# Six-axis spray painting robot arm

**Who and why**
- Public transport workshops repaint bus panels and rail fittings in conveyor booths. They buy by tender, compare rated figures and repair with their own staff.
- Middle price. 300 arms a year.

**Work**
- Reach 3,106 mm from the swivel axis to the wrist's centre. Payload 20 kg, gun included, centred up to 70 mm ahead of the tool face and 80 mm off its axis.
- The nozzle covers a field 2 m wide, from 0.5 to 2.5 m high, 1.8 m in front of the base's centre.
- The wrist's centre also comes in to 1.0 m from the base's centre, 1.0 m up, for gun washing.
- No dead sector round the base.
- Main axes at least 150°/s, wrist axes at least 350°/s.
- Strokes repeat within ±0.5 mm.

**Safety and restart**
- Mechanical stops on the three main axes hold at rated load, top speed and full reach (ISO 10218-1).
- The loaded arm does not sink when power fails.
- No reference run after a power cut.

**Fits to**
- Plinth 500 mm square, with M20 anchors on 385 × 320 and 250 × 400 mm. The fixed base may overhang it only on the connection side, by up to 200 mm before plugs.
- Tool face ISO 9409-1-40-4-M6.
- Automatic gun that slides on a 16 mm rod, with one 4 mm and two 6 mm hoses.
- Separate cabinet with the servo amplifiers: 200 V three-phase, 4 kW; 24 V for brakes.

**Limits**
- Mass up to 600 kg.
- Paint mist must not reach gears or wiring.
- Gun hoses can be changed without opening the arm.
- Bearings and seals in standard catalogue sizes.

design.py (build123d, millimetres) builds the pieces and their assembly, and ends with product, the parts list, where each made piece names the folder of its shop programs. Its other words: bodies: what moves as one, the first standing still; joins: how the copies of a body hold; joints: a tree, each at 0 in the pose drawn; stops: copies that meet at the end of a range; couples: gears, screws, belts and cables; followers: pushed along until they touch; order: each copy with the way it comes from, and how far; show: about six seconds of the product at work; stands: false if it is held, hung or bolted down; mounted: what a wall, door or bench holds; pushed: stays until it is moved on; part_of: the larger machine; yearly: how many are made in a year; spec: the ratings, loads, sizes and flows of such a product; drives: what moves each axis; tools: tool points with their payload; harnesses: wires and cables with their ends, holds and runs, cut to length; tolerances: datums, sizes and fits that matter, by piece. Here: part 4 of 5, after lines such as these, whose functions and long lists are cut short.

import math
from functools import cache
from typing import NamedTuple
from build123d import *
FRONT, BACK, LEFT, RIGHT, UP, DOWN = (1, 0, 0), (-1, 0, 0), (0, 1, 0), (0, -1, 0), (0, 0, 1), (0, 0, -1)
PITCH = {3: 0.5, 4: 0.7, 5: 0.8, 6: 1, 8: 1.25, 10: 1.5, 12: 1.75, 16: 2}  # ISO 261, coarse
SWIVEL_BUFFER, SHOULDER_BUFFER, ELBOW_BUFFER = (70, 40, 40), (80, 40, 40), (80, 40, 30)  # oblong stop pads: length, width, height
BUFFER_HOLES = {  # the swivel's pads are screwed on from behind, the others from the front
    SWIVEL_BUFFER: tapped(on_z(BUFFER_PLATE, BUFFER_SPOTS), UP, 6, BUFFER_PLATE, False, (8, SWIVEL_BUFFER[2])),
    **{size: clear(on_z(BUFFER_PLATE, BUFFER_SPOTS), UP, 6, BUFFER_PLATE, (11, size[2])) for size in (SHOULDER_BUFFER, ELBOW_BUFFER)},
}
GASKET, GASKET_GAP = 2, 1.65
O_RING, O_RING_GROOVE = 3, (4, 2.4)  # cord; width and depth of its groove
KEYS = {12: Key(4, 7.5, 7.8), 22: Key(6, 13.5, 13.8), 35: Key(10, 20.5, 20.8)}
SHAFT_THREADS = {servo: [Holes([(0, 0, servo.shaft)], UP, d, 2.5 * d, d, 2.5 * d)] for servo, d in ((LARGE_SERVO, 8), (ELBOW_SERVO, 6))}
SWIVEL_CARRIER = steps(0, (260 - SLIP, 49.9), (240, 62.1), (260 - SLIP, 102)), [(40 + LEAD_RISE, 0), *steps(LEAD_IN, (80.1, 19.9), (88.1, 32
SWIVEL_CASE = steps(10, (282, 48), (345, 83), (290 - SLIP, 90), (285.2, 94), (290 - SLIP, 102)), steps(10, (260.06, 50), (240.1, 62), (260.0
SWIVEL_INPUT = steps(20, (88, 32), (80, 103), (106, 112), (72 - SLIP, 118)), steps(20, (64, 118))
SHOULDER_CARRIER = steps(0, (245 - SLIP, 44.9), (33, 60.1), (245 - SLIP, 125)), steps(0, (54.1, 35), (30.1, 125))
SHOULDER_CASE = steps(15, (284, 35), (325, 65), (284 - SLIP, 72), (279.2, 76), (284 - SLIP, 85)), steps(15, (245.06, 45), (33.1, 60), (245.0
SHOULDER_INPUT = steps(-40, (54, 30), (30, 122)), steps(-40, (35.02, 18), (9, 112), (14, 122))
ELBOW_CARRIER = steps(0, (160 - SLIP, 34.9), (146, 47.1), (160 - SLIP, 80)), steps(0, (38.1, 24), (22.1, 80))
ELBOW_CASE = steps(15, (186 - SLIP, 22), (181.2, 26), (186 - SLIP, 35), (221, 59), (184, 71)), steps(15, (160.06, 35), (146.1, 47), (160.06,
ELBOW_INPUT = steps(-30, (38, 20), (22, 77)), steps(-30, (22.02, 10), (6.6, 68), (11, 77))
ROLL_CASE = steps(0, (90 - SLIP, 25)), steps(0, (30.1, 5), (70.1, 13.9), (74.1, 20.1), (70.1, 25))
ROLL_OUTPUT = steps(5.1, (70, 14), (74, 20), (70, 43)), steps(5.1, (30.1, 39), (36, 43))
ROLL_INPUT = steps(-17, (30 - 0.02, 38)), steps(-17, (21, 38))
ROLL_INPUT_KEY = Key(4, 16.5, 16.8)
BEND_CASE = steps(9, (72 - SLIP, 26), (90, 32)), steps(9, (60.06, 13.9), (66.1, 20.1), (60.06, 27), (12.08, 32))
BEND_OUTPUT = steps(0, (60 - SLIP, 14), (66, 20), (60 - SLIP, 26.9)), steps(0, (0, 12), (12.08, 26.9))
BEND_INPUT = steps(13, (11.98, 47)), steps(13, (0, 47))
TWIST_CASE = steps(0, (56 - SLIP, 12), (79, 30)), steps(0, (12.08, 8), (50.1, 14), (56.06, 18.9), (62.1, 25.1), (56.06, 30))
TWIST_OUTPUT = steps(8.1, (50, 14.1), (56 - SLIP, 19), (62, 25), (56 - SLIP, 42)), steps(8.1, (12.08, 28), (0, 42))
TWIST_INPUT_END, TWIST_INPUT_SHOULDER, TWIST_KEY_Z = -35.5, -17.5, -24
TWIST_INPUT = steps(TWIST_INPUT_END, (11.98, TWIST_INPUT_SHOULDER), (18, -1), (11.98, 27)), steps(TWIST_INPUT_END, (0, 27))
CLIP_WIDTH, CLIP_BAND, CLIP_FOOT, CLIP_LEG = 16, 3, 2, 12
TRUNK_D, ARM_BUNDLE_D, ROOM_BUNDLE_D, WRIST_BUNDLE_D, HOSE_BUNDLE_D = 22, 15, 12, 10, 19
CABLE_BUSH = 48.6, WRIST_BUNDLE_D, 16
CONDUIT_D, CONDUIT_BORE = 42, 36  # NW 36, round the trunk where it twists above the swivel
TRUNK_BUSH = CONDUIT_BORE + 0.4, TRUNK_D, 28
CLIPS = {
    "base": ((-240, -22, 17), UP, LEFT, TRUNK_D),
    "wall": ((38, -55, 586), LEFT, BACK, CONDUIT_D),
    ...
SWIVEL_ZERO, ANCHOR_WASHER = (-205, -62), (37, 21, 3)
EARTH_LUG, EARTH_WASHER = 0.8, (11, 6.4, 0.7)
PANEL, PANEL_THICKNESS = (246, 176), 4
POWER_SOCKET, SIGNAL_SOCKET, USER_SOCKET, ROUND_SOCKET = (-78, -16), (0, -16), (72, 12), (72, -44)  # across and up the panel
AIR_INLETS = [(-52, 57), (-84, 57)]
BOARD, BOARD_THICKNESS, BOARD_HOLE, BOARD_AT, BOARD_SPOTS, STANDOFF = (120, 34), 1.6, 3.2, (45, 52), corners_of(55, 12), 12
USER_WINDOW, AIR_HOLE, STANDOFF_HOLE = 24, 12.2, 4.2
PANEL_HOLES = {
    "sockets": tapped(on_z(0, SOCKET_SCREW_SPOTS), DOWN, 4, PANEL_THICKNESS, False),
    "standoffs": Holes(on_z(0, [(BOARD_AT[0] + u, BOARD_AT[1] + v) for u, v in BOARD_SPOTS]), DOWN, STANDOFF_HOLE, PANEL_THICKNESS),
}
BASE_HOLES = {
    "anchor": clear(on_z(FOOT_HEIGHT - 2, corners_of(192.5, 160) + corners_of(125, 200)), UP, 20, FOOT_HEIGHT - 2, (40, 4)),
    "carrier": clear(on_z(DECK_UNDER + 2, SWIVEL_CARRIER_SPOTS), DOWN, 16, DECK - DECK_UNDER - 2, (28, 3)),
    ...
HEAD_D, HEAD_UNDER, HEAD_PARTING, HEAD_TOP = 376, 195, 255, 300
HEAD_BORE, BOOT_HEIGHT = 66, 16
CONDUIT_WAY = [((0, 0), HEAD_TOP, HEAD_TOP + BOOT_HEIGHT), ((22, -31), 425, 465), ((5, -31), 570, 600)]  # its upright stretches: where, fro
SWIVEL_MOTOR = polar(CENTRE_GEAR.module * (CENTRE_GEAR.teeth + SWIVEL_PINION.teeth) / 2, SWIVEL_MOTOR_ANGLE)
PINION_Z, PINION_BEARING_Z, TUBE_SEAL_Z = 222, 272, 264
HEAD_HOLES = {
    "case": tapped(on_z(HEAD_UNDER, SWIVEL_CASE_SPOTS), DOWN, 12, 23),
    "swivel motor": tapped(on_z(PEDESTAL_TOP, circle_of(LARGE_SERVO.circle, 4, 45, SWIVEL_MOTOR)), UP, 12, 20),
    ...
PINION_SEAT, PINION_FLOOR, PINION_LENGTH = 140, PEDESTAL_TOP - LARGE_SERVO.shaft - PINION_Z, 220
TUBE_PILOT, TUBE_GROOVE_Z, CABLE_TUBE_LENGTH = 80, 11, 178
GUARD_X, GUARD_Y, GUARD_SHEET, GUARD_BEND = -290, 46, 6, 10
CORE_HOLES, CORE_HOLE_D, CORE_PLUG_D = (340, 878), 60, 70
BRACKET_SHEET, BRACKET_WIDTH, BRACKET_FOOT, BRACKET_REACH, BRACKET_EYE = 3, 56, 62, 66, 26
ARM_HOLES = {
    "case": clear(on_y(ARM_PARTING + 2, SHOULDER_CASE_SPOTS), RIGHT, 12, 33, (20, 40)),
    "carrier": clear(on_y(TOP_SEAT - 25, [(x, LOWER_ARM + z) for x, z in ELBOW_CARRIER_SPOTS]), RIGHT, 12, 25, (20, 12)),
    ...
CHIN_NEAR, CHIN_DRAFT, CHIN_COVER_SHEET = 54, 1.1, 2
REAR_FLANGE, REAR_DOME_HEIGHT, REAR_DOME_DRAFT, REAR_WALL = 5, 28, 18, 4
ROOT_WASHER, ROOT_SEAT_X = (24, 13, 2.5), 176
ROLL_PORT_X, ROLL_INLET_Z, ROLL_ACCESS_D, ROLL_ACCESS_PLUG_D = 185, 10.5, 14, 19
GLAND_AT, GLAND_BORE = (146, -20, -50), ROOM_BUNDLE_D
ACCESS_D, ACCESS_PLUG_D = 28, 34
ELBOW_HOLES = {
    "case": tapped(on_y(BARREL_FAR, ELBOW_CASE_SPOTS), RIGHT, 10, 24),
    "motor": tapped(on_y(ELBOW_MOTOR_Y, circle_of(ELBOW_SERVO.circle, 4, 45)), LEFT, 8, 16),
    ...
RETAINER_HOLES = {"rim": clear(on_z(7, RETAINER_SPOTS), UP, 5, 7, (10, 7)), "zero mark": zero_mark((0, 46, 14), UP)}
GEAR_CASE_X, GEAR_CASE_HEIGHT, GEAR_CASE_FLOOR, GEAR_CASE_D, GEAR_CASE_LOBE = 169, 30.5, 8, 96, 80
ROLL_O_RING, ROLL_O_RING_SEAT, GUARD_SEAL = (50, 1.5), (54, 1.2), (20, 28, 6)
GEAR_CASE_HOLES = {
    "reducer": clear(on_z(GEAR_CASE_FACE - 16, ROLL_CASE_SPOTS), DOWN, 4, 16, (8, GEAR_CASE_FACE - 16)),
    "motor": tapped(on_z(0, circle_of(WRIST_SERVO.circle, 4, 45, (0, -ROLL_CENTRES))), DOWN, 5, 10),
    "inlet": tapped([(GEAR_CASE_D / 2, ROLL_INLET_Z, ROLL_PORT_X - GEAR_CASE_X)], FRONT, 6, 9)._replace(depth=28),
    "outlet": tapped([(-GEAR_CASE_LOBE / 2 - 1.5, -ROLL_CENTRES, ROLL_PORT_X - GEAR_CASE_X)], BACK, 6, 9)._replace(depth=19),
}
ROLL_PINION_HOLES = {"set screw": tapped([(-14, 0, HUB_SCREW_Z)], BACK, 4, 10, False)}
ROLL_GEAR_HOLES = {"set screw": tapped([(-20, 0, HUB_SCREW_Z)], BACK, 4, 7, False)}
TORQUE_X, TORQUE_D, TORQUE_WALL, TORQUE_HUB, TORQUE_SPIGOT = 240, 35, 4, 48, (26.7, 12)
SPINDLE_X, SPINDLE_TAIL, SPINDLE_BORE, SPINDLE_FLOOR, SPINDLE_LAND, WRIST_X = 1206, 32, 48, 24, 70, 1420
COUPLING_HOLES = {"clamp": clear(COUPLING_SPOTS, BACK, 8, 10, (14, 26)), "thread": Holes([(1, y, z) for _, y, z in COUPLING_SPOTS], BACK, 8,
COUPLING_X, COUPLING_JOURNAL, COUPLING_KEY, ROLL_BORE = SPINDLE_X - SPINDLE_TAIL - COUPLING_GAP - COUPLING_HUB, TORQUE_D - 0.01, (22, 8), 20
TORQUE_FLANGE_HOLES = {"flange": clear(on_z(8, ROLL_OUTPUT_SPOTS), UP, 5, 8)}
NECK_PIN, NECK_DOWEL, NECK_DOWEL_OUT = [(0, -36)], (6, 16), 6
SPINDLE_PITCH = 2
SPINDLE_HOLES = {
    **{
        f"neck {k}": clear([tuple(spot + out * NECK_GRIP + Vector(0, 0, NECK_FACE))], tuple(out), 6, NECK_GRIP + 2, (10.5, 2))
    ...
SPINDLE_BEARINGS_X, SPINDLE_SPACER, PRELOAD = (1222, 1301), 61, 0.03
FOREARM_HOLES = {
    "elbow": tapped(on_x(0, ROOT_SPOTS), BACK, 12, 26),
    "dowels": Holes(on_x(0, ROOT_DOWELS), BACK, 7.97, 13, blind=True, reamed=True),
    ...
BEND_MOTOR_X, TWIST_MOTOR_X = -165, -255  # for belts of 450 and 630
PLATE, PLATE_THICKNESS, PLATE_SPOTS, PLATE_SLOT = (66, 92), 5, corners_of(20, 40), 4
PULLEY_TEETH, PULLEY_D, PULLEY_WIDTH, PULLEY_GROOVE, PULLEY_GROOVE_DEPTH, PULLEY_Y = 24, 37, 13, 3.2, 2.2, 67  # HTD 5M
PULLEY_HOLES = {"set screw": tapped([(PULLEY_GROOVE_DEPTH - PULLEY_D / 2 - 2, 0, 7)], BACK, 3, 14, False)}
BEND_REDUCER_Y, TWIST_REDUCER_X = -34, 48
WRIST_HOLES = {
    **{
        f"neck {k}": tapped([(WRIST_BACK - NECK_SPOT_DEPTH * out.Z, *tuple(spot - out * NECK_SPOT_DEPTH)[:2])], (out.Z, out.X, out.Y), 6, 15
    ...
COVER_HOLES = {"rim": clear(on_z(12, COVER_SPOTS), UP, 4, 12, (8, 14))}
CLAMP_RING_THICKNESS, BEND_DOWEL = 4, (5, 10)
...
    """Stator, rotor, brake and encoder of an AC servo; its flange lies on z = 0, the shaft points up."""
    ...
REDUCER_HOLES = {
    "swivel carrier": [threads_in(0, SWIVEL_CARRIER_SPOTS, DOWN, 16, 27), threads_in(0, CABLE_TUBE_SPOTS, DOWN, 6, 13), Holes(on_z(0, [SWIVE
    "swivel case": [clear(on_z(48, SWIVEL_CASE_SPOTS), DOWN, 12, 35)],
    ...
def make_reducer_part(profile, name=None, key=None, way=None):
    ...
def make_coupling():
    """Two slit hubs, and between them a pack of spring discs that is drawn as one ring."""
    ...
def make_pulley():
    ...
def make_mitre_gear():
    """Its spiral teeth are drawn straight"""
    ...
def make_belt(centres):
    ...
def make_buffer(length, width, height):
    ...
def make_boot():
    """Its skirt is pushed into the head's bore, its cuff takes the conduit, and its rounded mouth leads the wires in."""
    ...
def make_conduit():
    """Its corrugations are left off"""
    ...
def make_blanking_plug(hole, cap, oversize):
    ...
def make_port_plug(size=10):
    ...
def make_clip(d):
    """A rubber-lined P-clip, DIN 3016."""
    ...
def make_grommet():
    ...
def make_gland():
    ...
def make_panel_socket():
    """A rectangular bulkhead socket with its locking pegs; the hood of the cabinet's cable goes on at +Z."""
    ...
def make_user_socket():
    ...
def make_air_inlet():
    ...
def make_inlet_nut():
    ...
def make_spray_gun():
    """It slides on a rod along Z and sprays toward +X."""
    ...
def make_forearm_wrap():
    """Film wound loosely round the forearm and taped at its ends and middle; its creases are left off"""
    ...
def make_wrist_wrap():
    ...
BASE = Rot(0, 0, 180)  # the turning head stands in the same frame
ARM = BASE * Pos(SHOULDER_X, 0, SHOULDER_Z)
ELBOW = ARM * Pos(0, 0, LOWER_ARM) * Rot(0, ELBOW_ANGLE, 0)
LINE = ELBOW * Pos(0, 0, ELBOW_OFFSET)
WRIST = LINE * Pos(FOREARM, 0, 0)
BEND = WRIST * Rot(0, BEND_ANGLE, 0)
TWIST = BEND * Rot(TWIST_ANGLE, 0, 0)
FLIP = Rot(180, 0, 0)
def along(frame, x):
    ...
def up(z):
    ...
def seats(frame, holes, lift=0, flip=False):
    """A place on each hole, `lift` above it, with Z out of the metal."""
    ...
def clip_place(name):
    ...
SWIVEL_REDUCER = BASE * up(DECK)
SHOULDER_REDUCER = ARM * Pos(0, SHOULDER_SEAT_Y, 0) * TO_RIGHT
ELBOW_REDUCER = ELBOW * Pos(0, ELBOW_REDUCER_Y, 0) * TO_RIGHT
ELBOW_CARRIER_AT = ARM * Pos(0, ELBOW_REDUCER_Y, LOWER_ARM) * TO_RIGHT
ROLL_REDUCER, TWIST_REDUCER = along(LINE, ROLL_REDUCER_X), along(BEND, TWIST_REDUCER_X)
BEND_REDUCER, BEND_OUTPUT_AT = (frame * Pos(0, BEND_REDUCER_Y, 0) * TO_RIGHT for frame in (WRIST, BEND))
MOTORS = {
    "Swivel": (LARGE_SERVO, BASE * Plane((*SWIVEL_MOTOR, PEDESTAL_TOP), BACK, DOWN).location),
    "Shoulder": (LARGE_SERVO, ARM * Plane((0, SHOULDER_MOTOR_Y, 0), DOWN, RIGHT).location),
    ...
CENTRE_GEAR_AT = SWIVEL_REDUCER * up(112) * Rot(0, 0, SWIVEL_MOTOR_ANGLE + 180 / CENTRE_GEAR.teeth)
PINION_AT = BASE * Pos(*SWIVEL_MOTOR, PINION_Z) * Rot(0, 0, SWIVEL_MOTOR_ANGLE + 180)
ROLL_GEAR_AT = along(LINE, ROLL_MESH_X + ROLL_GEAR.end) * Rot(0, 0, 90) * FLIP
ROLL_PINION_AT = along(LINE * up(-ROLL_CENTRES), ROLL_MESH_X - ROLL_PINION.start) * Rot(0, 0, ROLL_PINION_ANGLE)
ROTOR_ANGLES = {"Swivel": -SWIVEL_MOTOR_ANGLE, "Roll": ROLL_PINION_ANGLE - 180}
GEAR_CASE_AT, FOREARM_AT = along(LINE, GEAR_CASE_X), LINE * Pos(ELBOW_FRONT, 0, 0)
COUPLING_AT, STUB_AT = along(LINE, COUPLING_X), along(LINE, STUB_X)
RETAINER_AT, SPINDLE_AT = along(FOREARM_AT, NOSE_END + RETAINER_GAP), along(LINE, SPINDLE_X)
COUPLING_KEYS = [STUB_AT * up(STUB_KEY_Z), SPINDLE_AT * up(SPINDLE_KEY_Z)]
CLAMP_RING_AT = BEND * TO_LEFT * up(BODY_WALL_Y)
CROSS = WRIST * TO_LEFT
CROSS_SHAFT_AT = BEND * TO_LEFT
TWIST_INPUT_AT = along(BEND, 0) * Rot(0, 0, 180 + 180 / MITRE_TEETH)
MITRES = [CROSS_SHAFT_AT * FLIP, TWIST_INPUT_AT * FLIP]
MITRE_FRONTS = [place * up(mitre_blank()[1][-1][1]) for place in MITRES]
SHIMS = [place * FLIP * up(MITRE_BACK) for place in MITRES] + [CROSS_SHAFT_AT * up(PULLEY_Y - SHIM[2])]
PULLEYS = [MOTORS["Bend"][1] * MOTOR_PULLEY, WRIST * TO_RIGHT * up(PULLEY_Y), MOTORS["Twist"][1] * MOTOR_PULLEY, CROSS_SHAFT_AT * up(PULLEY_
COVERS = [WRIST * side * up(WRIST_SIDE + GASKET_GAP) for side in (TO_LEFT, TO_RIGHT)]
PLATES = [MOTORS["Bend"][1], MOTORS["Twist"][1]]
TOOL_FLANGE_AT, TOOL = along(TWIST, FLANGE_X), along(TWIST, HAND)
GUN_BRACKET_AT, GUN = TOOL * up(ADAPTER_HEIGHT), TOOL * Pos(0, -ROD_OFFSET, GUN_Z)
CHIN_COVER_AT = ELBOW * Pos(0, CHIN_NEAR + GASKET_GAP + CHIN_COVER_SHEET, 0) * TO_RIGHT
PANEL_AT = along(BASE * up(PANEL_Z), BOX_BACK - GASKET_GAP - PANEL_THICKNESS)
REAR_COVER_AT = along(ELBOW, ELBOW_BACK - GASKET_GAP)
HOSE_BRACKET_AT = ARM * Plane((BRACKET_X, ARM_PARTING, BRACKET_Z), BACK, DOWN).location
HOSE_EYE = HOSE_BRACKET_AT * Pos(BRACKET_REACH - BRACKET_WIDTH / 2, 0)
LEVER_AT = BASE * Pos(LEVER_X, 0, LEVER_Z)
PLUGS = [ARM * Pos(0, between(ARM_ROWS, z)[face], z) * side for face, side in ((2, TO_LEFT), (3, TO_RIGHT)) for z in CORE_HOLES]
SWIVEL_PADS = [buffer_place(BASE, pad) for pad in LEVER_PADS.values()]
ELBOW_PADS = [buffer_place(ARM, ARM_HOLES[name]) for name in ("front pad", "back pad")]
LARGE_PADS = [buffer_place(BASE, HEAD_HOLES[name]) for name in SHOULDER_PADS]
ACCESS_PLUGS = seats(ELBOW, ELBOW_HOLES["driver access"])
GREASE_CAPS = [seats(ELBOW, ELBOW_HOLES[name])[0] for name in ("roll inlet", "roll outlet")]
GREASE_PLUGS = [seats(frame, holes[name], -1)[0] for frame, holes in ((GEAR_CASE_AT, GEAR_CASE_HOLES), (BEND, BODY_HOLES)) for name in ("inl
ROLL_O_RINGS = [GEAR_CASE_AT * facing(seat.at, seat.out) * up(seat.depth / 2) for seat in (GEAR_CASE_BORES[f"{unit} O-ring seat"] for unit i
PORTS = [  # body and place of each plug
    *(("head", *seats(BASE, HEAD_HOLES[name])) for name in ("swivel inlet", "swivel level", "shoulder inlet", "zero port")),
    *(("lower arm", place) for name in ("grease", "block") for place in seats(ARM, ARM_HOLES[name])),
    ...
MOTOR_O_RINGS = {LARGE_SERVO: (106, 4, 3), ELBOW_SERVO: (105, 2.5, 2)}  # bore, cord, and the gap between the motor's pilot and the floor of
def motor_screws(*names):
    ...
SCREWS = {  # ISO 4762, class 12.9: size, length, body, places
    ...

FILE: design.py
    "Shoulder carrier screw": (16, 60, "head", seats(BASE, HEAD_HOLES["carrier"])),
    "Guard screw": (6, 16, "head", seats(BASE, HEAD_HOLES["guard"], GUARD_SHEET)),
    "Swivel input screw": (8, 30, "swivel rotor", [PINION_AT * up(PINION_SEAT) * FLIP]),
    "Shoulder input screw": (8, 110, "shoulder rotor", [SHOULDER_REDUCER * up(112)]),
    "Elbow input screw": (6, 70, "elbow rotor", [ELBOW_REDUCER * up(68)]),
    "Shoulder case screw": (12, 55, "lower arm", seats(ARM, ARM_HOLES["case"])),
    "Elbow carrier screw": (12, 45, "lower arm", seats(ARM, ARM_HOLES["carrier"])),
    "Hose bracket screw": (6, 10, "lower arm", seats(ARM, ARM_HOLES["bracket"], BRACKET_SHEET)),
    "Arm seat screw": (8, 10, "lower arm", [place for name in ("lug seat", "lower seat", "upper seat") for place in seats(ARM, ARM_HOLES[name])]),
    "Elbow case screw": (10, 45, "elbow", seats(ELBOW_REDUCER, REDUCER_HOLES["elbow case"][0])),
    "Elbow motor screw": (8, 25, "elbow", motor_screws("Elbow")),
    "Forearm screw": (12, 50, "elbow", seats(ELBOW, ELBOW_HOLES["forearm"], ROOT_WASHER[2])),  # tightened to 80 N m
    "Forearm seat screw": (8, 10, "elbow", seats(FOREARM_AT, FOREARM_HOLES["seat"])),
    "Roll case screw": (4, 50, "elbow", seats(GEAR_CASE_AT, GEAR_CASE_HOLES["reducer"])),
    "Roll motor screw": (5, 12, "elbow", motor_screws("Roll")),
    "Retainer screw": (5, 16, "elbow", seats(RETAINER_AT, RETAINER_HOLES["rim"])),
    "Rear cover screw": (4, 14, "elbow", seats(ELBOW, ELBOW_HOLES["rear cover"], GASKET_GAP + REAR_FLANGE - 1)),
    "Chin cover screw": (4, 12, "elbow", seats(ELBOW, ELBOW_HOLES["chin cover"], GASKET_GAP + CHIN_COVER_SHEET)),
    "Roll output screw": (5, 16, "wrist", seats(along(LINE, TORQUE_X), TORQUE_FLANGE_HOLES["flange"])),
    "Coupling screw": (8, 30, "wrist", seats(COUPLING_AT, COUPLING_HOLES["clamp"])),  # tightened to 34 N m
    "Neck screw": (6, 25, "wrist", [seats(SPINDLE_AT, holes)[0] for holes in SPINDLE_HOLES.values() if holes.seat]),  # tightened to 10 N m
    "Bend case screw": (4, 16, "wrist", seats(BEND_REDUCER, REDUCER_HOLES["bend case"][0])),
    "Cross housing screw": (4, 12, "wrist", seats(WRIST, WRIST_HOLES["cross shaft"], 5)),
    "Bend motor screw": (5, 12, "wrist", motor_screws("Bend")),
    "Twist motor screw": (5, 12, "wrist", motor_screws("Twist")),
    "Bend plate screw": (4, 12, "wrist", seats(WRIST, WRIST_HOLES["bend plate"], PLATE_THICKNESS)),
    "Twist plate screw": (4, 12, "wrist", seats(WRIST, WRIST_HOLES["twist plate"], PLATE_THICKNESS)),
    "Left cover screw": (4, 20, "wrist", seats(COVERS[0], COVER_HOLES["rim"])),
    "Right cover screw": (4, 20, "wrist", seats(COVERS[1], COVER_HOLES["rim"])),
    "Bend output screw": (5, 16, "hand", seats(CLAMP_RING_AT, CLAMP_RING_HOLES["screws"])),  # tightened to 8 N m
    "Cross shaft screw": (4, 12, "cross shaft", [MITRE_FRONTS[0] * up(MITRE_WASHER[2])]),
    "Twist input screw": (4, 12, "twist input", [MITRE_FRONTS[1] * up(MITRE_WASHER[2])]),
    "Twist case screw": (4, 25, "hand", seats(TWIST_REDUCER, REDUCER_HOLES["twist case"][0])),
    "Twist output screw": (4, 16, "tool", seats(TOOL_FLANGE_AT, TOOL_FLANGE_HOLES["output"])),
    "Gun bracket screw": (6, 65, "tool", seats(TOOL_FLANGE_AT, TOOL_FLANGE_HOLES["tool"], ADAPTER_HEIGHT + GUN_PLATE_THICKNESS)),
    "Rod clamp screw": (5, 35, "tool", seats(GUN_BRACKET_AT, GUN_BRACKET_HOLES["clamp"])),
    "Base clip screw": (6, 10, "base", [clip_place("base") * up(CLIP_FOOT)]),
    "Head clip screw": (6, 10, "head", seats(BASE, HEAD_HOLES["clips"], CLIP_FOOT)),
    "Wall clip screw": (6, 10, "head", [clip_place("wall") * up(CLIP_FOOT)]),
    "Rim clip screw": (6, 10, "head", [clip_place("rim") * up(CLIP_FOOT)]),
    "Guard clip screw": (6, 10, "head", [clip_place("guard") * up(CLIP_FOOT)]),
    "Arm clip screw": (6, 10, "lower arm", seats(ARM, ARM_HOLES["clips"], CLIP_FOOT)),
    "Root clip screw": (6, 10, "lower arm", [clip_place("root") * up(CLIP_FOOT)]),
    "Elbow clip screw": (6, 10, "elbow", seats(ELBOW, ELBOW_HOLES["barrel"], CLIP_FOOT)),
    "Wrist lead clip screw": (6, 10, "elbow", seats(ELBOW, ELBOW_HOLES["room"], CLIP_FOOT)),
    "Side clip screw": (6, 10, "elbow", [clip_place("side") * up(CLIP_FOOT)]),
    "Crest clip screw": (6, 10, "elbow", seats(ELBOW, ELBOW_HOLES["crest"], CLIP_FOOT)),
    "Forearm clip screw": (6, 10, "elbow", seats(FOREARM_AT, FOREARM_HOLES["clips"], CLIP_FOOT)),
    "Wrist clip screw": (6, 10, "wrist", [clip_place("wrist") * up(CLIP_FOOT)]),
}


def screws(name):
    size, length, _, places = SCREWS[name]
    return [place * make_cap_screw(size, length) for place in places]


def set_screw(hub, holes, shaft_d, length):
    """It bears on the shaft, across from the key."""
    hole = holes["set screw"]
    return hub * facing((-shaft_d / 2 - length, 0, hole.spots[0][2]), BACK) * make_set_screw(hole.thread, length)


def motor(name, part):
    servo, place = MOTORS[name]
    index = ("stator", "rotor", "brake", "encoder").index(part)
    return place * Rot(0, 0, ROTOR_ANGLES.get(name, 0) * (part == "rotor")) * make_servo(servo)[index]


def motor_o_ring(name):
    servo, place = MOTORS[name]
    bore, cord, gap = MOTOR_O_RINGS[servo]
    return place * up(servo.pilot_height + gap / 2) * make_o_ring(bore, cord)


def clips(*names):
    return [clip_place(name) * make_clip(CLIPS[name][3]) for name in names]


def each(places, piece):
    return [place * piece for place in places]


if __name__ == "__main__":
    pinion_bearing, spindle_bearing = make_bearing(50, 72, 12, floating=True), make_bearing(60, 95, 18)
    bend_bearing, cross_bearing = make_bearing(40, 52, 7, floating=True), make_bearing(12, 24, 6)
    assembly = Compound(children=[
        BASE * make_base(),  # Base-1
        LEVER_AT * make_stop_lever(),  # Stop lever-1
        LEVER_AT * make_lever_pin(),  # Lever pin-1
        *each(SWIVEL_PADS, make_buffer(*SWIVEL_BUFFER)),  # Stop pad
        *each(ELBOW_PADS, make_buffer(*ELBOW_BUFFER)),  # Elbow stop pad
        *each(LARGE_PADS, make_buffer(*SHOULDER_BUFFER)),  # Shoulder stop pad
        *each(seats(BASE, BASE_HOLES["anchor"]), make_ring(*ANCHOR_WASHER)),  # Anchor washer
        *each(seats(BASE, BASE_HOLES["earth"], EARTH_LUG), make_ring(*EARTH_WASHER)),  # Earth lock washer
        PANEL_AT * make_connector_panel(),  # Connector panel-1
        PANEL_AT * up(PANEL_THICKNESS) * make_panel_gasket(),  # Panel gasket-1
        PANEL_AT * Pos(*POWER_SOCKET) * FLIP * make_panel_socket(),  # Power socket-1
        PANEL_AT * Pos(*SIGNAL_SOCKET) * FLIP * make_panel_socket(),  # Encoder socket-1
        *each([PANEL_AT * Pos(*spot) * FLIP for spot in (USER_SOCKET, ROUND_SOCKET)], make_user_socket()),  # Option port cap
        *each([PANEL_AT * Pos(*spot) * FLIP for spot in AIR_INLETS], make_air_inlet()),  # Air inlet
        *each([PANEL_AT * Pos(*spot, PANEL_THICKNESS) for spot in AIR_INLETS], make_inlet_nut()),  # Air inlet nut
        *each(seats(PANEL_AT, PANEL_HOLES["standoffs"], 0, True), make_ring(STANDOFF_HOLE, 3, STANDOFF)),  # Standoff
        PANEL_AT * Pos(*BOARD_AT, STANDOFF) * make_backup_board(),  # Backup board-1
        SWIVEL_REDUCER * make_reducer_part(SWIVEL_CARRIER, "swivel carrier"),  # Swivel reducer carrier-1
        SWIVEL_REDUCER * make_reducer_part(SWIVEL_CASE, "swivel case"),  # Swivel reducer case-1
        CENTRE_GEAR_AT * up(-112) * make_reducer_part(SWIVEL_INPUT, "swivel input"),  # Swivel reducer input-1
        SWIVEL_REDUCER * up(92) * make_o_ring(285, O_RING),  # Swivel O-ring-1
        CENTRE_GEAR_AT * make_centre_gear(),  # Centre gear-1
        SWIVEL_REDUCER * up(-6) * make_cable_tube(),  # Cable tube-1
        SWIVEL_REDUCER * up(TUBE_GROOVE_Z + O_RING_GROOVE[0] / 2 - 6) * make_o_ring(75, O_RING),  # Tube O-ring-1
        BASE * make_turning_head(),  # Turning head-1
        BASE * up(HEAD_TOP) * make_boot(),  # Cable boot-1
        BASE * make_conduit(),  # Trunk conduit-1
        BASE * Pos(*CONDUIT_WAY[-1][0], CONDUIT_WAY[-1][2] - TRUNK_BUSH[2]) * make_ring(*TRUNK_BUSH),  # Trunk bush-1
        BASE * up(TUBE_SEAL_Z + 8) * FLIP * make_lip_seal(60, 80, 8),  # Tube lip seal-1
        BASE * Pos(*SWIVEL_MOTOR, PINION_BEARING_Z) * pinion_bearing[0],  # Pinion bearing inner ring-1
        BASE * Pos(*SWIVEL_MOTOR, PINION_BEARING_Z) * pinion_bearing[1],  # Pinion bearing outer ring-1
        PINION_AT * make_swivel_pinion(),  # Swivel pinion-1
        motor("Swivel", "stator"),  # Swivel motor stator-1
        motor("Swivel", "rotor"),  # Swivel motor rotor-1
        motor("Swivel", "brake"),  # Swivel motor brake-1
        motor("Swivel", "encoder"),  # Swivel motor encoder-1
        *[motor_o_ring(name) for name in ("Swivel", "Shoulder")],  # Large motor O-ring
        motor_o_ring("Elbow"),  # Elbow motor O-ring-1
        *each([place for _, place in PORTS], make_port_plug()),  # Port plug
        BASE * Pos(GUARD_X, GUARD_Y, HEAD_PARTING) * TO_RIGHT * make_cable_guard(),  # Cable guard-1
        SHOULDER_REDUCER * make_reducer_part(SHOULDER_CARRIER, "shoulder carrier"),  # Shoulder reducer carrier-1
        SHOULDER_REDUCER * make_reducer_part(SHOULDER_CASE, "shoulder case"),  # Shoulder reducer case-1
        SHOULDER_REDUCER * Rot(0, 0, -90) * make_reducer_part(SHOULDER_INPUT, way=(KEYS[35], -40, 10)),  # Shoulder reducer input-1
        SHOULDER_REDUCER * up(74) * make_o_ring(279, O_RING),  # Shoulder O-ring-1
        motor("Shoulder", "stator"),  # Shoulder motor stator-1
        motor("Shoulder", "rotor"),  # Shoulder motor rotor-1
        motor("Shoulder", "brake"),  # Shoulder motor brake-1
        motor("Shoulder", "encoder"),  # Shoulder motor encoder-1
        ARM * make_lower_arm(),  # Lower arm-1
        *each(PLUGS, make_blanking_plug(CORE_HOLE_D, CORE_PLUG_D, 2)),  # Core plug
        HOSE_BRACKET_AT * make_hose_bracket(),  # Hose bracket-1
        HOSE_EYE * make_grommet(),  # Hose grommet-1
        ELBOW_CARRIER_AT * make_reducer_part(ELBOW_CARRIER, "elbow carrier"),  # Elbow reducer carrier-1
        ELBOW_REDUCER * make_reducer_part(ELBOW_CASE, "elbow case"),  # Elbow reducer case-1
        ELBOW_REDUCER * Rot(0, 0, 180) * make_reducer_part(ELBOW_INPUT, way=(KEYS[22], -30, 6)),  # Elbow reducer input-1
        ELBOW_REDUCER * up(24) * make_o_ring(181, O_RING),  # Elbow O-ring-1
        ELBOW * make_elbow_housing(),  # Elbow housing-1
        motor("Elbow", "stator"),  # Elbow motor stator-1
        motor("Elbow", "rotor"),  # Elbow motor rotor-1
        motor("Elbow", "brake"),  # Elbow motor brake-1
        motor("Elbow", "encoder"),  # Elbow motor encoder-1
        REAR_COVER_AT * make_rear_cover(),  # Rear cover-1
        REAR_COVER_AT * make_rear_gasket(),  # Rear gasket-1
        CHIN_COVER_AT * make_chin_cover(),  # Chin cover-1
        CHIN_COVER_AT * up(CHIN_COVER_SHEET) * make_chin_gasket(),  # Chin gasket-1
        ELBOW * facing(GLAND_AT, DOWN) * make_gland(),  # Cable gland-1
        *each(ACCESS_PLUGS, make_blanking_plug(ACCESS_D, ACCESS_PLUG_D, 0.6)),  # Access plug
        *each(GREASE_CAPS, make_blanking_plug(ROLL_ACCESS_D, ROLL_ACCESS_PLUG_D, 0.6)),  # Grease access plug
        FOREARM_AT * make_forearm(),  # Forearm-1
        *each(seats(FOREARM_AT, FOREARM_HOLES["key port"]), make_port_plug(16)),  # Key port plug
        *each(seats(FOREARM_AT, FOREARM_HOLES["dowels"], -12), make_dowel(8, 20)),  # Forearm dowel
        *each(seats(ELBOW, ELBOW_HOLES["forearm"]), make_ring(*ROOT_WASHER)),  # Forearm washer
        GEAR_CASE_AT * make_roll_gear_case(),  # Roll gear case-1
        *each(ROLL_O_RINGS, make_o_ring(*ROLL_O_RING)),  # Roll O-ring
        GEAR_CASE_AT * up(GEAR_CASE_FLOOR - GUARD_SEAL[2]) * make_lip_seal(*GUARD_SEAL),  # Guard tube lip seal-1
        *each(GREASE_PLUGS, make_set_screw(6, 6)),  # Grease plug
        motor("Roll", "stator"),  # Roll motor stator-1
        motor("Roll", "rotor"),  # Roll motor rotor-1
        motor("Roll", "brake"),  # Roll motor brake-1
        motor("Roll", "encoder"),  # Roll motor encoder-1
        ROLL_PINION_AT * make_roll_pinion(),  # Roll pinion-1
        ROLL_GEAR_AT * make_roll_gear(),  # Roll gear-1
        set_screw(ROLL_PINION_AT, ROLL_PINION_HOLES, 11.98, 5),  # Gear set screw-1
        set_screw(ROLL_GEAR_AT, ROLL_GEAR_HOLES, 29.98, 5),  # Gear set screw-2

        ROLL_REDUCER * make_reducer_part(ROLL_CASE, "roll case"),  # Roll reducer case-1
        ROLL_REDUCER * make_reducer_part(ROLL_OUTPUT, "roll output"),  # Roll reducer output-1
        ROLL_REDUCER * Rot(0, 0, 90) * make_reducer_part(ROLL_INPUT, key=(ROLL_INPUT_KEY, -9, 12, 4)),  # Roll reducer input-1
        along(LINE, TORQUE_X) * make_torque_flange(),  # Torque flange-1
        along(LINE, TORQUE_X - 74) * make_guard_tube(),  # Guard tube-1
        along(LINE, TORQUE_X + TORQUE_HUB) * make_torque_tube(),  # Torque tube-1
        STUB_AT * make_torque_stub(),  # Torque stub-1
        COUPLING_AT * make_coupling(),  # Roll coupling-1
        *each(COUPLING_KEYS, make_key(KEYS[TORQUE_D], *COUPLING_KEY)),  # Coupling key
        SPINDLE_AT * make_roll_spindle(),  # Roll spindle-1
        *each([along(LINE, x + shift) for x, shift in zip(SPINDLE_BEARINGS_X, (PRELOAD, 0))], spindle_bearing[0]),  # Spindle bearing inner ring
        *each([along(LINE, x) for x in SPINDLE_BEARINGS_X], spindle_bearing[1]),  # Spindle bearing outer ring
        along(LINE, SPINDLE_BEARINGS_X[0] + PRELOAD + 18) * make_inner_spacer(),  # Inner spacer-1
        along(LINE, SPINDLE_BEARINGS_X[0] + 18) * make_outer_spacer(),  # Outer spacer-1
        along(LINE, SPINDLE_BEARINGS_X[0] + PRELOAD - 11) * make_lock_nut(),  # Lock nut-1
        RETAINER_AT * make_bearing_retainer(),  # Bearing retainer-1
        RETAINER_AT * up(9) * FLIP * make_lip_seal(SPINDLE_LAND, 85, 8),  # Spindle lip seal-1
        WRIST * make_wrist_housing(),  # Wrist housing-1
        *each(seats(WRIST, WRIST_HOLES["pin"], NECK_DOWEL_OUT, True), make_dowel(*NECK_DOWEL)),  # Neck dowel
        *each(COVERS, make_wrist_cover()),  # Wrist cover
        *each([place * up(-GASKET) for place in COVERS], make_wrist_gasket()),  # Wrist gasket
        *each(PLATES, make_motor_plate()),  # Motor plate
        motor("Bend", "stator"),  # Bend motor stator-1
        motor("Bend", "rotor"),  # Bend motor rotor-1
        motor("Bend", "brake"),  # Bend motor brake-1
        motor("Bend", "encoder"),  # Bend motor encoder-1
        motor("Twist", "stator"),  # Twist motor stator-1
        motor("Twist", "rotor"),  # Twist motor rotor-1
        motor("Twist", "brake"),  # Twist motor brake-1
        motor("Twist", "encoder"),  # Twist motor encoder-1
        *each(PULLEYS, make_pulley()),  # Pulley
        *[set_screw(place, PULLEY_HOLES, 11.98, 6) for place in PULLEYS],  # Pulley set screw
        WRIST * TO_RIGHT * up(PULLEY_Y + 2) * make_belt(-BEND_MOTOR_X),  # Bend belt-1
        CROSS * up(PULLEY_Y + 2) * make_belt(-TWIST_MOTOR_X),  # Twist belt-1
        BEND_REDUCER * make_reducer_part(BEND_CASE, "bend case"),  # Bend reducer case-1
        BEND_OUTPUT_AT * make_reducer_part(BEND_OUTPUT, "bend output"),  # Bend reducer output-1
        BEND_REDUCER * make_reducer_part(BEND_INPUT, key=(KEYS[12], 40, 10, 4)),  # Bend reducer input-1
        BEND * make_wrist_body(),  # Wrist body-1
        CLAMP_RING_AT * make_clamp_ring(),  # Clamp ring-1
        *each(seats(BEND, BODY_HOLES["pin"], -4.5), make_dowel(*BEND_DOWEL)),  # Bend dowel
        CROSS * up(CROSS_Y) * make_cross_shaft_housing(),  # Cross shaft housing-1
        CROSS * up(CROSS_Y + CROSS_SEAL_Z) * FLIP * make_lip_seal(*CROSS_SEAL),  # Cross shaft lip seal-1
        CROSS * up(CROSS_Y) * bend_bearing[0],  # Bend bearing inner ring-1
        CROSS * up(CROSS_Y) * bend_bearing[1],  # Bend bearing outer ring-1
        *each([CROSS * up(CROSS_Y + z) for z in (1, 28)], cross_bearing[0]),  # Cross bearing inner ring
        *each([CROSS * up(CROSS_Y + z) for z in (1, 28)], cross_bearing[1]),  # Cross bearing outer ring
        CROSS_SHAFT_AT * up(CROSS_SHAFT_Y) * make_cross_shaft(),  # Cross shaft-1
        *each([CROSS * up(y) for y in (MITRE_BACK + SHIM[2], PULLEY_Y - SHIM[2] - CROSS_SPACER_WIDTH)], make_cross_shaft_spacer()),  # Cross shaft spacer
        *each([CROSS_SHAFT_AT * up(CROSS_SHAFT_Y + z) for z in CROSS_KEYS_Z], make_key(KEYS[12], CROSS_KEY_LENGTH, 4)),  # Cross shaft key
        *each(MITRES, make_mitre_gear()),  # Mitre gear
        *each(MITRE_FRONTS, make_ring(*MITRE_WASHER)),  # Mitre washer
        *each(SHIMS, make_ring(*SHIM)),  # Shim
        TWIST_REDUCER * make_reducer_part(TWIST_CASE, "twist case"),  # Twist reducer case-1
        along(TWIST, TWIST_REDUCER_X) * make_reducer_part(TWIST_OUTPUT, "twist output"),  # Twist reducer output-1
        TWIST_INPUT_AT * up(TWIST_REDUCER_X) * make_reducer_part(TWIST_INPUT, "twist input", (KEYS[12], TWIST_KEY_Z, CROSS_KEY_LENGTH, 4, Mode.SUBTRACT)),  # Twist reducer input-1
        TWIST_INPUT_AT * up(TWIST_REDUCER_X + TWIST_KEY_Z) * make_key(KEYS[12], CROSS_KEY_LENGTH, 4),  # Twist input key-1
        TOOL_FLANGE_AT * make_tool_flange(),  # Tool flange-1
        TOOL * make_gun_adapter(),  # Gun adapter-1
        *each([seats(TOOL, ADAPTER_HOLES[name], TOOL_DOWEL_OUT, True)[0] for name in ("flange pin", "bracket pin")], make_dowel(*TOOL_DOWEL)),  # Tool dowel
        GUN_BRACKET_AT * make_gun_bracket(),  # Gun bracket-1
        GUN_BRACKET_AT * Pos(0, -ROD_OFFSET) * make_gun_rod(),  # Gun rod-1
        GUN * make_spray_gun(),  # Spray gun-1
        *each(seats(GUN, GUN_THREAD, ROD_D / 2 + 8 - GUN_SIDE), make_set_screw(6, 8)),  # Gun set screw
        along(LINE, FILM_X) * make_forearm_wrap(),  # Forearm wrap-1
        WRIST * make_wrist_wrap(),  # Wrist wrap-1
        *clips("base", "post", "rim"),  # Trunk clip
        *clips("wall"),  # Conduit clip
        *clips("guard", "waist", "upper", "barrel", "root"),  # Harness clip
        *clips("shelf", "knee", "neck", "crest", "wrist", "tube", "middle"),  # Hose clip
        *clips("room"),  # Wrist lead clip
        *clips("side"),  # Side clip
        along(LINE, WRIST_X - CABLE_BUSH[2]) * make_ring(*CABLE_BUSH),  # Cable bush-1
        *screws("Swivel carrier screw"),  # Swivel carrier screw
        *screws("Cable tube screw"),  # Cable tube screw
        *screws("Anchor screw"),  # Anchor screw
        *screws("Panel screw"),  # Panel screw
        *screws("Earth screw"),  # Earth screw
        *screws("Swivel pad screw"),  # Swivel pad screw
        *screws("Shoulder pad screw"),  # Shoulder pad screw
        *screws("Elbow pad screw"),  # Elbow pad screw
        *screws("Socket screw"),  # Socket screw
        *screws("Board screw"),  # Board screw
        *screws("Centre gear screw"),  # Centre gear screw
        *screws("Swivel case screw"),  # Swivel case screw
        *screws("Swivel motor screw"),  # Swivel motor screw
        *screws("Shoulder motor screw"),  # Shoulder motor screw
        *screws("Shoulder carrier screw"),  # Shoulder carrier screw
        *screws("Guard screw"),  # Guard screw
        *screws("Swivel input screw"),  # Swivel input screw
        *screws("Shoulder input screw"),  # Shoulder input screw
        *screws("Elbow input screw"),  # Elbow input screw
        *screws("Shoulder case screw"),  # Shoulder case screw
        *screws("Elbow carrier screw"),  # Elbow carrier screw
        *screws("Hose bracket screw"),  # Hose bracket screw
        *screws("Arm seat screw"),  # Arm seat screw
        *screws("Elbow case screw"),  # Elbow case screw
        *screws("Elbow motor screw"),  # Elbow motor screw
        *screws("Forearm screw"),  # Forearm screw
        *screws("Forearm seat screw"),  # Forearm seat screw
        *screws("Roll case screw"),  # Roll case screw
        *screws("Roll motor screw"),  # Roll motor screw
        *screws("Retainer screw"),  # Retainer screw
        *screws("Rear cover screw"),  # Rear cover screw
        *screws("Chin cover screw"),  # Chin cover screw
        *screws("Roll output screw"),  # Roll output screw
        *screws("Coupling screw"),  # Coupling screw
        *screws("Neck screw"),  # Neck screw
        *screws("Bend case screw"),  # Bend case screw
        *screws("Cross housing screw"),  # Cross housing screw
        *screws("Bend motor screw"),  # Bend motor screw
        *screws("Twist motor screw"),  # Twist motor screw
        *screws("Bend plate screw"),  # Bend plate screw
        *screws("Twist plate screw"),  # Twist plate screw
        *screws("Left cover screw"),  # Left cover screw
        *screws("Right cover screw"),  # Right cover screw
        *screws("Bend output screw"),  # Bend output screw
        *screws("Cross shaft screw"),  # Cross shaft screw
        *screws("Twist input screw"),  # Twist input screw
        *screws("Twist case screw"),  # Twist case screw
        *screws("Twist output screw"),  # Twist output screw
        *screws("Gun bracket screw"),  # Gun bracket screw
        *screws("Rod clamp screw"),  # Rod clamp screw
        *screws("Base clip screw"),  # Base clip screw
        *screws("Head clip screw"),  # Head clip screw
        *screws("Wall clip screw"),  # Wall clip screw
        *screws("Rim clip screw"),  # Rim clip screw
        *screws("Guard clip screw"),  # Guard clip screw
        *screws("Arm clip screw"),  # Arm clip screw
        *screws("Root clip screw"),  # Root clip screw
        *screws("Elbow clip screw"),  # Elbow clip screw
        *screws("Wrist lead clip screw"),  # Wrist lead clip screw
        *screws("Side clip screw"),  # Side clip screw
        *screws("Crest clip screw"),  # Crest clip screw
        *screws("Forearm clip screw"),  # Forearm clip screw
        *screws("Wrist clip screw"),  # Wrist clip screw
    ])


# ---------------------------------------------------------------- product


def at(frame, *point):
    return [round(v, 4) for v in (frame * Pos(*(point or (0, 0, 0)))).position]


def way(frame, direction):
    return [round(v, 7) for v in ((frame * Pos(*direction)).position - frame.position).normalized()]


def copies(name, count=None):
    return [f"{name}-{k + 1}" for k in range(count or len(SCREWS[name][3]))]


def first(*names):
    return [name if name[-1].isdigit() or name[0] == "@" else f"{name}-1" for name in names]


def threads(*groups):
    return [
        {"male": False, "d": h.thread, "pitch": PITCH[h.thread], "from": list(spot), "to": list(Vector(spot) - Vector(h.out) * h.thread_depth)}
        for h in groups if h.thread for spot in h.spots
    ]


def male(d, pitch, length):
    return [{"male": True, "d": d, "pitch": pitch, "from": [0, 0, 0], "to": [0, 0, -length]}]


def bought(name, finish, grams, material="steel", **more):
    return {"bought": name, "finish": finish, "material": material, "grams": grams, **more}


BLUE, BLACK, DARK_STEEL = "#1838b4 paint", "#17171a paint", "blackened steel"
# The aluminium castings are not aged to T6; their walls and washers are sized for the metal as cast
CAST_ALUMINIUM, ALUMINIUM, GEAR_STEEL, MILD_STEEL = "aluminium A356", "aluminium 6061-T6", "case-hardening steel 16MnCr5", "mild steel S235"
MADE = {
    "Base": ("ductile iron", BLUE),
    "Turning head": ("ductile iron", BLUE),
    "Lower arm": ("ductile iron", BLUE),
    "Elbow housing": (CAST_ALUMINIUM, BLUE),
    "Forearm": (CAST_ALUMINIUM, BLUE),
    "Bearing retainer": (ALUMINIUM, BLUE),
    "Roll spindle": ("steel C45", BLUE),
    "Wrist housing": (CAST_ALUMINIUM, BLUE),
    "Wrist cover": (CAST_ALUMINIUM, BLUE),
    "Wrist body": (CAST_ALUMINIUM, BLUE),
    "Rear cover": (CAST_ALUMINIUM, BLUE),
    "Chin cover": ("aluminium 5052-H32", BLUE),
    "Connector panel": ("steel DC01", "zinc steel"),
    "Cable guard": ("structural steel S355", BLACK),
    "Hose bracket": ("structural steel S355", BLACK),
    "Motor plate": (MILD_STEEL, "zinc steel"),
    "Panel gasket": ("rubber NBR", "black rubber"),
    "Rear gasket": ("rubber NBR", "black rubber"),
    "Stop lever": ("alloy steel 42CrMo4", "zinc steel"),
    "Lever pin": ("alloy steel 42CrMo4", DARK_STEEL),
    "Cable tube": (ALUMINIUM, "aluminium"),
    "Centre gear": (GEAR_STEEL, "steel"),
    "Swivel pinion": (GEAR_STEEL, "steel"),
    "Roll pinion": (GEAR_STEEL, "steel"),
    "Roll gear": (GEAR_STEEL, "steel"),
    "Roll gear case": (ALUMINIUM, "aluminium"),
    "Torque flange": ("structural steel S355", "steel"),
    "Torque tube": ("structural steel S355", "steel"),
    "Guard tube": ("stainless steel 304", "stainless steel"),
    "Inner spacer": ("structural steel S355", "steel"),
    "Outer spacer": ("structural steel S355", "steel"),
    "Cross shaft housing": ("aluminium 7075-T6", "aluminium"),
    "Cross shaft": ("alloy steel 42CrMo4", "steel"),
    "Cross shaft spacer": ("free-cutting steel 11SMnPb30", "steel"),
    "Tool flange": ("steel C45", DARK_STEEL),
    "Gun bracket": (ALUMINIUM, "aluminium"),
    "Gun rod": ("stainless steel 304", "stainless steel"),
    "Backup board": ("FR4", "green"),
    "Gun adapter": (ALUMINIUM, "aluminium"),
    "Chin gasket": ("rubber NBR", "black rubber"),
    "Wrist gasket": ("rubber NBR", "black rubber"),
    "Torque stub": ("structural steel S355", "steel"),
    "Clamp ring": ("alloy steel 42CrMo4", "steel"),
}
# At the axes' top speeds the motors turn 3,870, 3,800, 3,590, 5,100, 5,330 and 5,000 rpm
LARGE_MOTOR = "AC servo motor 200 V 4.4 kW 28.4 N m, top speed 4,000 rpm, 180 frame, with 24 V brake 44 N m and absolute encoder", (10500, 5500, 4300, 700)
SMALL_MOTOR = "AC servo motor 200 V 300 W 0.95 N m, top speed 6,000 rpm, 60 frame, with 24 V brake 1.3 N m and absolute encoder", (600, 300, 330, 70)
SERVOS = {
    "Swivel": LARGE_MOTOR,
    "Shoulder": LARGE_MOTOR,
    "Elbow": ("AC servo motor 200 V 1.8 kW 11.5 N m, top speed 4,000 rpm, 130 frame, with 24 V brake 19 N m and absolute encoder", (5000, 2400, 2100, 500)),
    "Roll": SMALL_MOTOR,
    "Bend": SMALL_MOTOR,
    "Twist": SMALL_MOTOR,
}
REDUCERS = {
    "Swivel": ("hollow cycloidal reducer RV-200C, 34.86:1, with angular-contact main bearings", {"carrier": 33000, "case": 20500, "input": 2100}),
    "Shoulder": ("cycloidal reducer RV-320E, 129:1, with angular-contact main bearings", {"carrier": 29500, "case": 14800, "input": 1200}),
    "Elbow": ("cycloidal reducer RV-125N, 121:1, with angular-contact main bearings", {"carrier": 9300, "case": 4600, "input": 480}),
    "Roll": ("hollow strain wave reducer size 20, 80:1, with crossed roller bearing", {"case": 550, "output": 700, "input": 150}),
    "Bend": ("strain wave reducer size 20, 80:1, with input shaft and crossed roller bearing", {"case": 460, "output": 560, "input": 30}),
    "Twist": ("strain wave reducer size 17, 50:1, with input shaft and crossed roller bearing", {"case": 420, "output": 440, "input": 50}),
}
BEARINGS = {
    "Pinion": ("ball bearing 6910 C3, 50 x 72 x 12", 130),
    "Spindle": ("sealed angular-contact ball bearing 7012 AC-2RZ, flush ground, 60 x 95 x 18", 420),
    "Bend": ("sealed ball bearing 6808-2RS, 40 x 52 x 7", 34),
    "Cross": ("sealed ball bearing 6901-2RS, 12 x 24 x 6", 11),
}
PIECES = {
    **{name: {"folder": name.lower().replace(" ", "_"), "material": material, "finish": finish} for name, (material, finish) in MADE.items()},
    **{name: {"bought": f"ISO4762 M{size}x{length}", "finish": DARK_STEEL} for name, (size, length, *_) in SCREWS.items()},
    **{
        f"{axis} motor {part}": bought(name, "steel", grams, threads=threads(*SHAFT_THREADS.get(MOTORS[axis][0], ()))) if part == "rotor" else bought(name, BLACK, grams)
        for axis, (name, masses) in SERVOS.items() for part, grams in zip(("stator", "rotor", "brake", "encoder"), masses)
    },
    **{
        f"{axis} reducer {part}": bought(name, BLUE if (axis, part) == ("Twist", "case") else "steel", grams, threads=threads(*REDUCER_HOLES.get(f"{axis.lower()} {part}", ())))
        for axis, (name, masses) in REDUCERS.items() for part, grams in masses.items()
    },
    **{f"{use} bearing {part} ring": bought(name, "steel", grams / 2) for use, (name, grams) in BEARINGS.items() for part in ("inner", "outer")},
    "Anchor screw": bought("socket head anchor screw M20, class 12.9, as long as the plinth needs", DARK_STEEL, 240, hosted=True, threads=male(20, 2.5, SCREWS["Anchor screw"][1])),
    "Anchor washer": {"bought": "ISO7089 M20"},
    "Forearm washer": {"bought": "ISO7089 M12"},
    "Earth screw": {"bought": "ISO4762 M6x12", "finish": "zinc steel"},
    **dict.fromkeys(("Arm seat screw", "Forearm seat screw"), {"bought": "ISO4762 M8x10", "finish": "zinc steel"}),  # they close the threads for the user's equipment
    "Earth lock washer": bought("toothed lock washer DIN 6798 A 6.4, zinc plated", "zinc steel", 0.4),
    "Mitre washer": bought("wide washer 4.3 x 15 x 1.2", "steel", 1.5),
    "Shim": bought("shim rings DIN 988 12 x 18, picked to suit", "steel", 0.6),
    "Standoff": {"bought": f"STANDOFF M3x{STANDOFF}"},
    "Gun set screw": {"bought": "ISO4026 M6x8"},
    "Gear set screw": {"bought": "ISO4026 M4x5"},
    "Pulley set screw": {"bought": "ISO4026 M3x6"},
    "Forearm dowel": {"bought": "ISO2338 8x20"},
    "Tool dowel": {"bought": "ISO2338 6x16"},
    "Neck dowel": {"bought": "ISO2338 6x16"},
    "Bend dowel": {"bought": "ISO2338 5x10"},
    "Air inlet nut": {"bought": "ISO4035 M12x1"},
    "Swivel O-ring": {"bought": "ORING 285x3"},
    "Shoulder O-ring": {"bought": "ORING 279x3"},
    "Elbow O-ring": {"bought": "ORING 181x3"},
    "Tube O-ring": {"bought": "ORING 75x3"},
    "Large motor O-ring": {"bought": "ORING 106x4"},
    "Elbow motor O-ring": {"bought": "ORING 105x2.5"},
    "Roll O-ring": {"bought": "ORING 50x1.5"},
    "Tube lip seal": bought("radial shaft seal 60 x 80 x 8, FKM", "black rubber", 25, "rubber FKM"),
    "Spindle lip seal": bought("radial shaft seal 70 x 85 x 8, FKM", "black rubber", 24, "rubber FKM"),
    "Guard tube lip seal": bought("radial shaft seal 20 x 28 x 6, FKM", "black rubber", 4, "rubber FKM"),
    "Cross shaft lip seal": bought("radial shaft seal 12 x 22 x 7, FKM", "black rubber", 3, "rubber FKM"),
    "Lock nut": bought("bearing nut KM12, M60 x 2, with thread lock", "steel", 170, threads=[{"male": False, "d": 60, "pitch": SPINDLE_PITCH, "from": [0, 0, 0], "to": [0, 0, 11]}]),
    "Roll coupling": bought("backlash-free single-disc servo coupling, 200 N m, steel clamp hubs bored 35 with keyways", "steel", 1350, threads=threads(COUPLING_HOLES["thread"])),
    "Coupling key": bought("parallel key DIN 6885 A 10 x 8 x 22", "steel", 12),
    "Mitre gear": bought("spiral mitre gear of a matched pair, module 1.5, 20 teeth, hardened and ground, bore 12 with keyway", "steel", 55),
    "Pulley": bought("toothed pulley HTD 24-5M-9, bore 12 with keyway", "aluminium", 32, "aluminium", threads=threads(*PULLEY_HOLES.values())),
    **dict.fromkeys(("Cross shaft key", "Twist input key"), bought("parallel key DIN 6885 A 4 x 4 x 10", "steel", 1.2)),
    "Bend belt": bought("toothed belt HTD 450-5M-9", "black rubber", 16, "rubber CR"),
    "Twist belt": bought("toothed belt HTD 630-5M-9", "black rubber", 22, "rubber CR"),
    **{
        name: bought("stop buffer {} x {} x {}, polyurethane {} Shore A on a steel plate with two {}".format(*size, shore, fixing), "black plastic", grams, threads=threads(BUFFER_HOLES[size]))
        for name, size, shore, fixing, grams in (
            ("Stop pad", SWIVEL_BUFFER, 95, "M6 threads", 215), ("Elbow stop pad", ELBOW_BUFFER, 90, "holes", 210), ("Shoulder stop pad", SHOULDER_BUFFER, 95, "holes", 245),
        )
    },
    "Core plug": bought("ribbed blanking plug for a 60 mm hole", "black rubber", 14, "rubber NBR"),
    "Access plug": bought(f"ribbed blanking plug for a {ACCESS_D} mm hole", "black rubber", 5, "rubber NBR"),
    "Grease access plug": bought(f"ribbed blanking plug for a {ROLL_ACCESS_D} mm hole", "black rubber", 2, "rubber NBR"),
    "Grease plug": bought("headless screw plug M6 with thread sealant", "zinc steel", 1, threads=male(6, 1, 6)),
    "Port plug": bought("screw plug M10 with sealing ring", "zinc steel", 14, threads=male(10, 1.5, 10)),
    "Key port plug": bought("screw plug M16 with sealing ring", "zinc steel", 30, threads=male(16, 2, 10)),
    "Power socket": bought("heavy-duty bulkhead socket, size 16B, 400 V, four modules (two of 4 x 40 A, 6 x 16 A, 12 x 10 A) and an earth terminal", "#2c2d30 paint", 260, "aluminium"),
    "Encoder socket": bought("heavy-duty bulkhead socket, size 16B, 250 V, four modules of 12 x 10 A", "#2c2d30 paint", 220, "aluminium"),
    "Option port cap": bought("flanged blanking cap for a 24 mm connector port", "#2c2d30 paint", 45, "aluminium"),
    "Air inlet": bought("bulkhead air fitting M12 x 1, with blanking plug", "chrome", 35, "brass", threads=male(12, 1, 14)),
    "Cable gland": bought("cable gland M20 x 1.5", "chrome", 45, "brass", threads=male(20, 1.5, 9)),
    "Trunk clip": bought(f"rubber-lined P-clip DIN 3016, {TRUNK_D} mm", "zinc steel", 22),
    "Harness clip": bought(f"rubber-lined P-clip DIN 3016, {ARM_BUNDLE_D} mm", "zinc steel", 18),
    "Hose clip": bought(f"rubber-lined P-clip DIN 3016, {HOSE_BUNDLE_D} mm", "zinc steel", 18),
    "Wrist lead clip": bought(f"rubber-lined P-clip DIN 3016, {ROOM_BUNDLE_D} mm", "zinc steel", 14),
    "Side clip": bought(f"rubber-lined P-clip DIN 3016, {WRIST_BUNDLE_D} mm", "zinc steel", 12),
    "Hose grommet": bought("rubber grommet for a 26 mm hole", "black rubber", 8, "rubber NBR"),
    "Cable bush": bought("split rubber cable bush for a 48 mm bore", "black rubber", 32, "rubber NBR"),
    "Cable boot": bought(f"rubber conduit boot for a {HEAD_BORE} mm hole and a {CONDUIT_D} mm conduit", "black rubber", 50, "rubber NBR"),
    "Trunk conduit": bought(f"corrugated polyamide conduit NW {CONDUIT_BORE}, 310 long", "black plastic", 55, "PA6"),
    "Trunk bush": bought(f"split rubber cable bush for a {CONDUIT_BORE} mm bore", "black rubber", 22, "rubber NBR"),
    "Conduit clip": bought(f"rubber-lined P-clip DIN 3016, {CONDUIT_D} mm", "zinc steel", 36),
    "Spray gun": bought("automatic air spray gun, 1.2 mm nozzle, 0.7 MPa", "stainless steel", 480, "stainless steel", threads=threads(GUN_THREAD)),
    "Forearm wrap": bought("polyethylene masking film, wound and taped", "#c9cfee plastic", 60, "LDPE", flexible=True),
    "Wrist wrap": bought("polyethylene masking film, short length, wound and taped", "#b4bde8 plastic", 20, "LDPE", flexible=True),
}


def fixed_motor(axis):
    return [f"{axis} motor {part}" for part in ("stator", "brake", "encoder")]


BODY_PIECES = {
    "base": ["Base"],
    "stop lever": ["Stop lever"],
    "head": [
        "Turning head", "Swivel reducer case", "Swivel O-ring", "Tube lip seal", "Pinion bearing outer ring", *fixed_motor("Swivel"), *fixed_motor("Shoulder"),
        "Shoulder reducer carrier", "Cable guard", *copies("Shoulder stop pad", 2), *copies("Large motor O-ring", 2),
        "Cable boot", "Trunk conduit", "Trunk bush", "Conduit clip", "Trunk clip-2", "Trunk clip-3", "Harness clip-1", "Hose clip-1",
    ],
    "centre gear": ["Centre gear", "Swivel reducer input"],
    "swivel rotor": ["Swivel motor rotor", "Swivel pinion", "Pinion bearing inner ring"],
    "shoulder rotor": ["Shoulder motor rotor", "Shoulder reducer input"],
    "lower arm": [
        "Lower arm", "Shoulder reducer case", "Shoulder O-ring", "Elbow reducer carrier", "Hose bracket", "Hose grommet", *copies("Core plug", 4),
        "Harness clip-2", "Harness clip-3", "Harness clip-5", "Hose clip-2", "Hose clip-3", *copies("Elbow stop pad", 2),
    ],
    "elbow": [
        "Elbow housing", "Elbow reducer case", "Elbow O-ring", *fixed_motor("Elbow"), *fixed_motor("Roll"), "Rear cover", "Rear gasket", "Chin cover", "Cable gland",
        "Chin gasket", "Elbow motor O-ring", *copies("Roll O-ring", 2), "Guard tube lip seal", *copies("Grease plug", 2), *copies("Grease access plug", 2), "Side clip",
        "Forearm", "Key port plug", *copies("Forearm washer", 4), *copies("Forearm dowel", 2), "Roll gear case", "Roll reducer case", *copies("Spindle bearing outer ring", 2),
        "Outer spacer", "Bearing retainer", "Spindle lip seal", "Forearm wrap", "Harness clip-4", "Hose clip-4", "Hose clip-6", "Hose clip-7", "Wrist lead clip", *copies("Access plug", 2),
    ],
    "elbow rotor": ["Elbow motor rotor", "Elbow reducer input"],
    "roll rotor": ["Roll motor rotor", "Roll pinion", "Gear set screw-1"],
    "roll input": ["Roll reducer input", "Roll gear", "Gear set screw-2"],
    "wrist": [
        "Wrist housing", "Roll reducer output", "Torque flange", "Guard tube", "Torque tube", "Torque stub", "Roll coupling", "Roll spindle", "Inner spacer", "Lock nut",
        *copies("Coupling key", 2), "Neck dowel", "Cross shaft lip seal", "Hose clip-5",
        *copies("Spindle bearing inner ring", 2), *copies("Wrist cover", 2), *copies("Motor plate", 2), *fixed_motor("Bend"), *fixed_motor("Twist"), "Bend belt", "Twist belt",
        "Bend reducer case", "Cross shaft housing", "Bend bearing inner ring", *copies("Cross bearing outer ring", 2), "Cable bush", "Wrist wrap", *copies("Wrist gasket", 2),
    ],
    "bend rotor": ["Bend motor rotor", "Pulley-1", "Pulley set screw-1"],
    "bend input": ["Bend reducer input", "Pulley-2", "Pulley set screw-2"],
    "twist rotor": ["Twist motor rotor", "Pulley-3", "Pulley set screw-3"],
    "cross shaft": [
        "Cross shaft", "Pulley-4", "Pulley set screw-4", "Mitre gear-1", "Mitre washer-1", "Shim-1", "Shim-3",
        *copies("Cross bearing inner ring", 2), *copies("Cross shaft spacer", 2), *copies("Cross shaft key", 2),
    ],
    "hand": ["Wrist body", "Clamp ring", "Bend dowel", "Bend reducer output", "Bend bearing outer ring", "Twist reducer case", "Grease plug-3", "Grease plug-4"],
    "twist input": ["Twist reducer input", "Twist input key", "Mitre gear-2", "Mitre washer-2", "Shim-2"],
    "tool": ["Tool flange", "Twist reducer output", *copies("Tool dowel", 2), "Gun adapter", "Gun bracket", "Gun rod", "Spray gun", "Gun set screw"],
}
BODIES = {body: first(*names) + [copy for name in SCREWS if SCREWS[name][2] == body for copy in copies(name)] for body, names in BODY_PIECES.items()}
for plug, (body, _) in zip(copies("Port plug", len(PORTS)), PORTS):
    BODIES[body].append(plug)
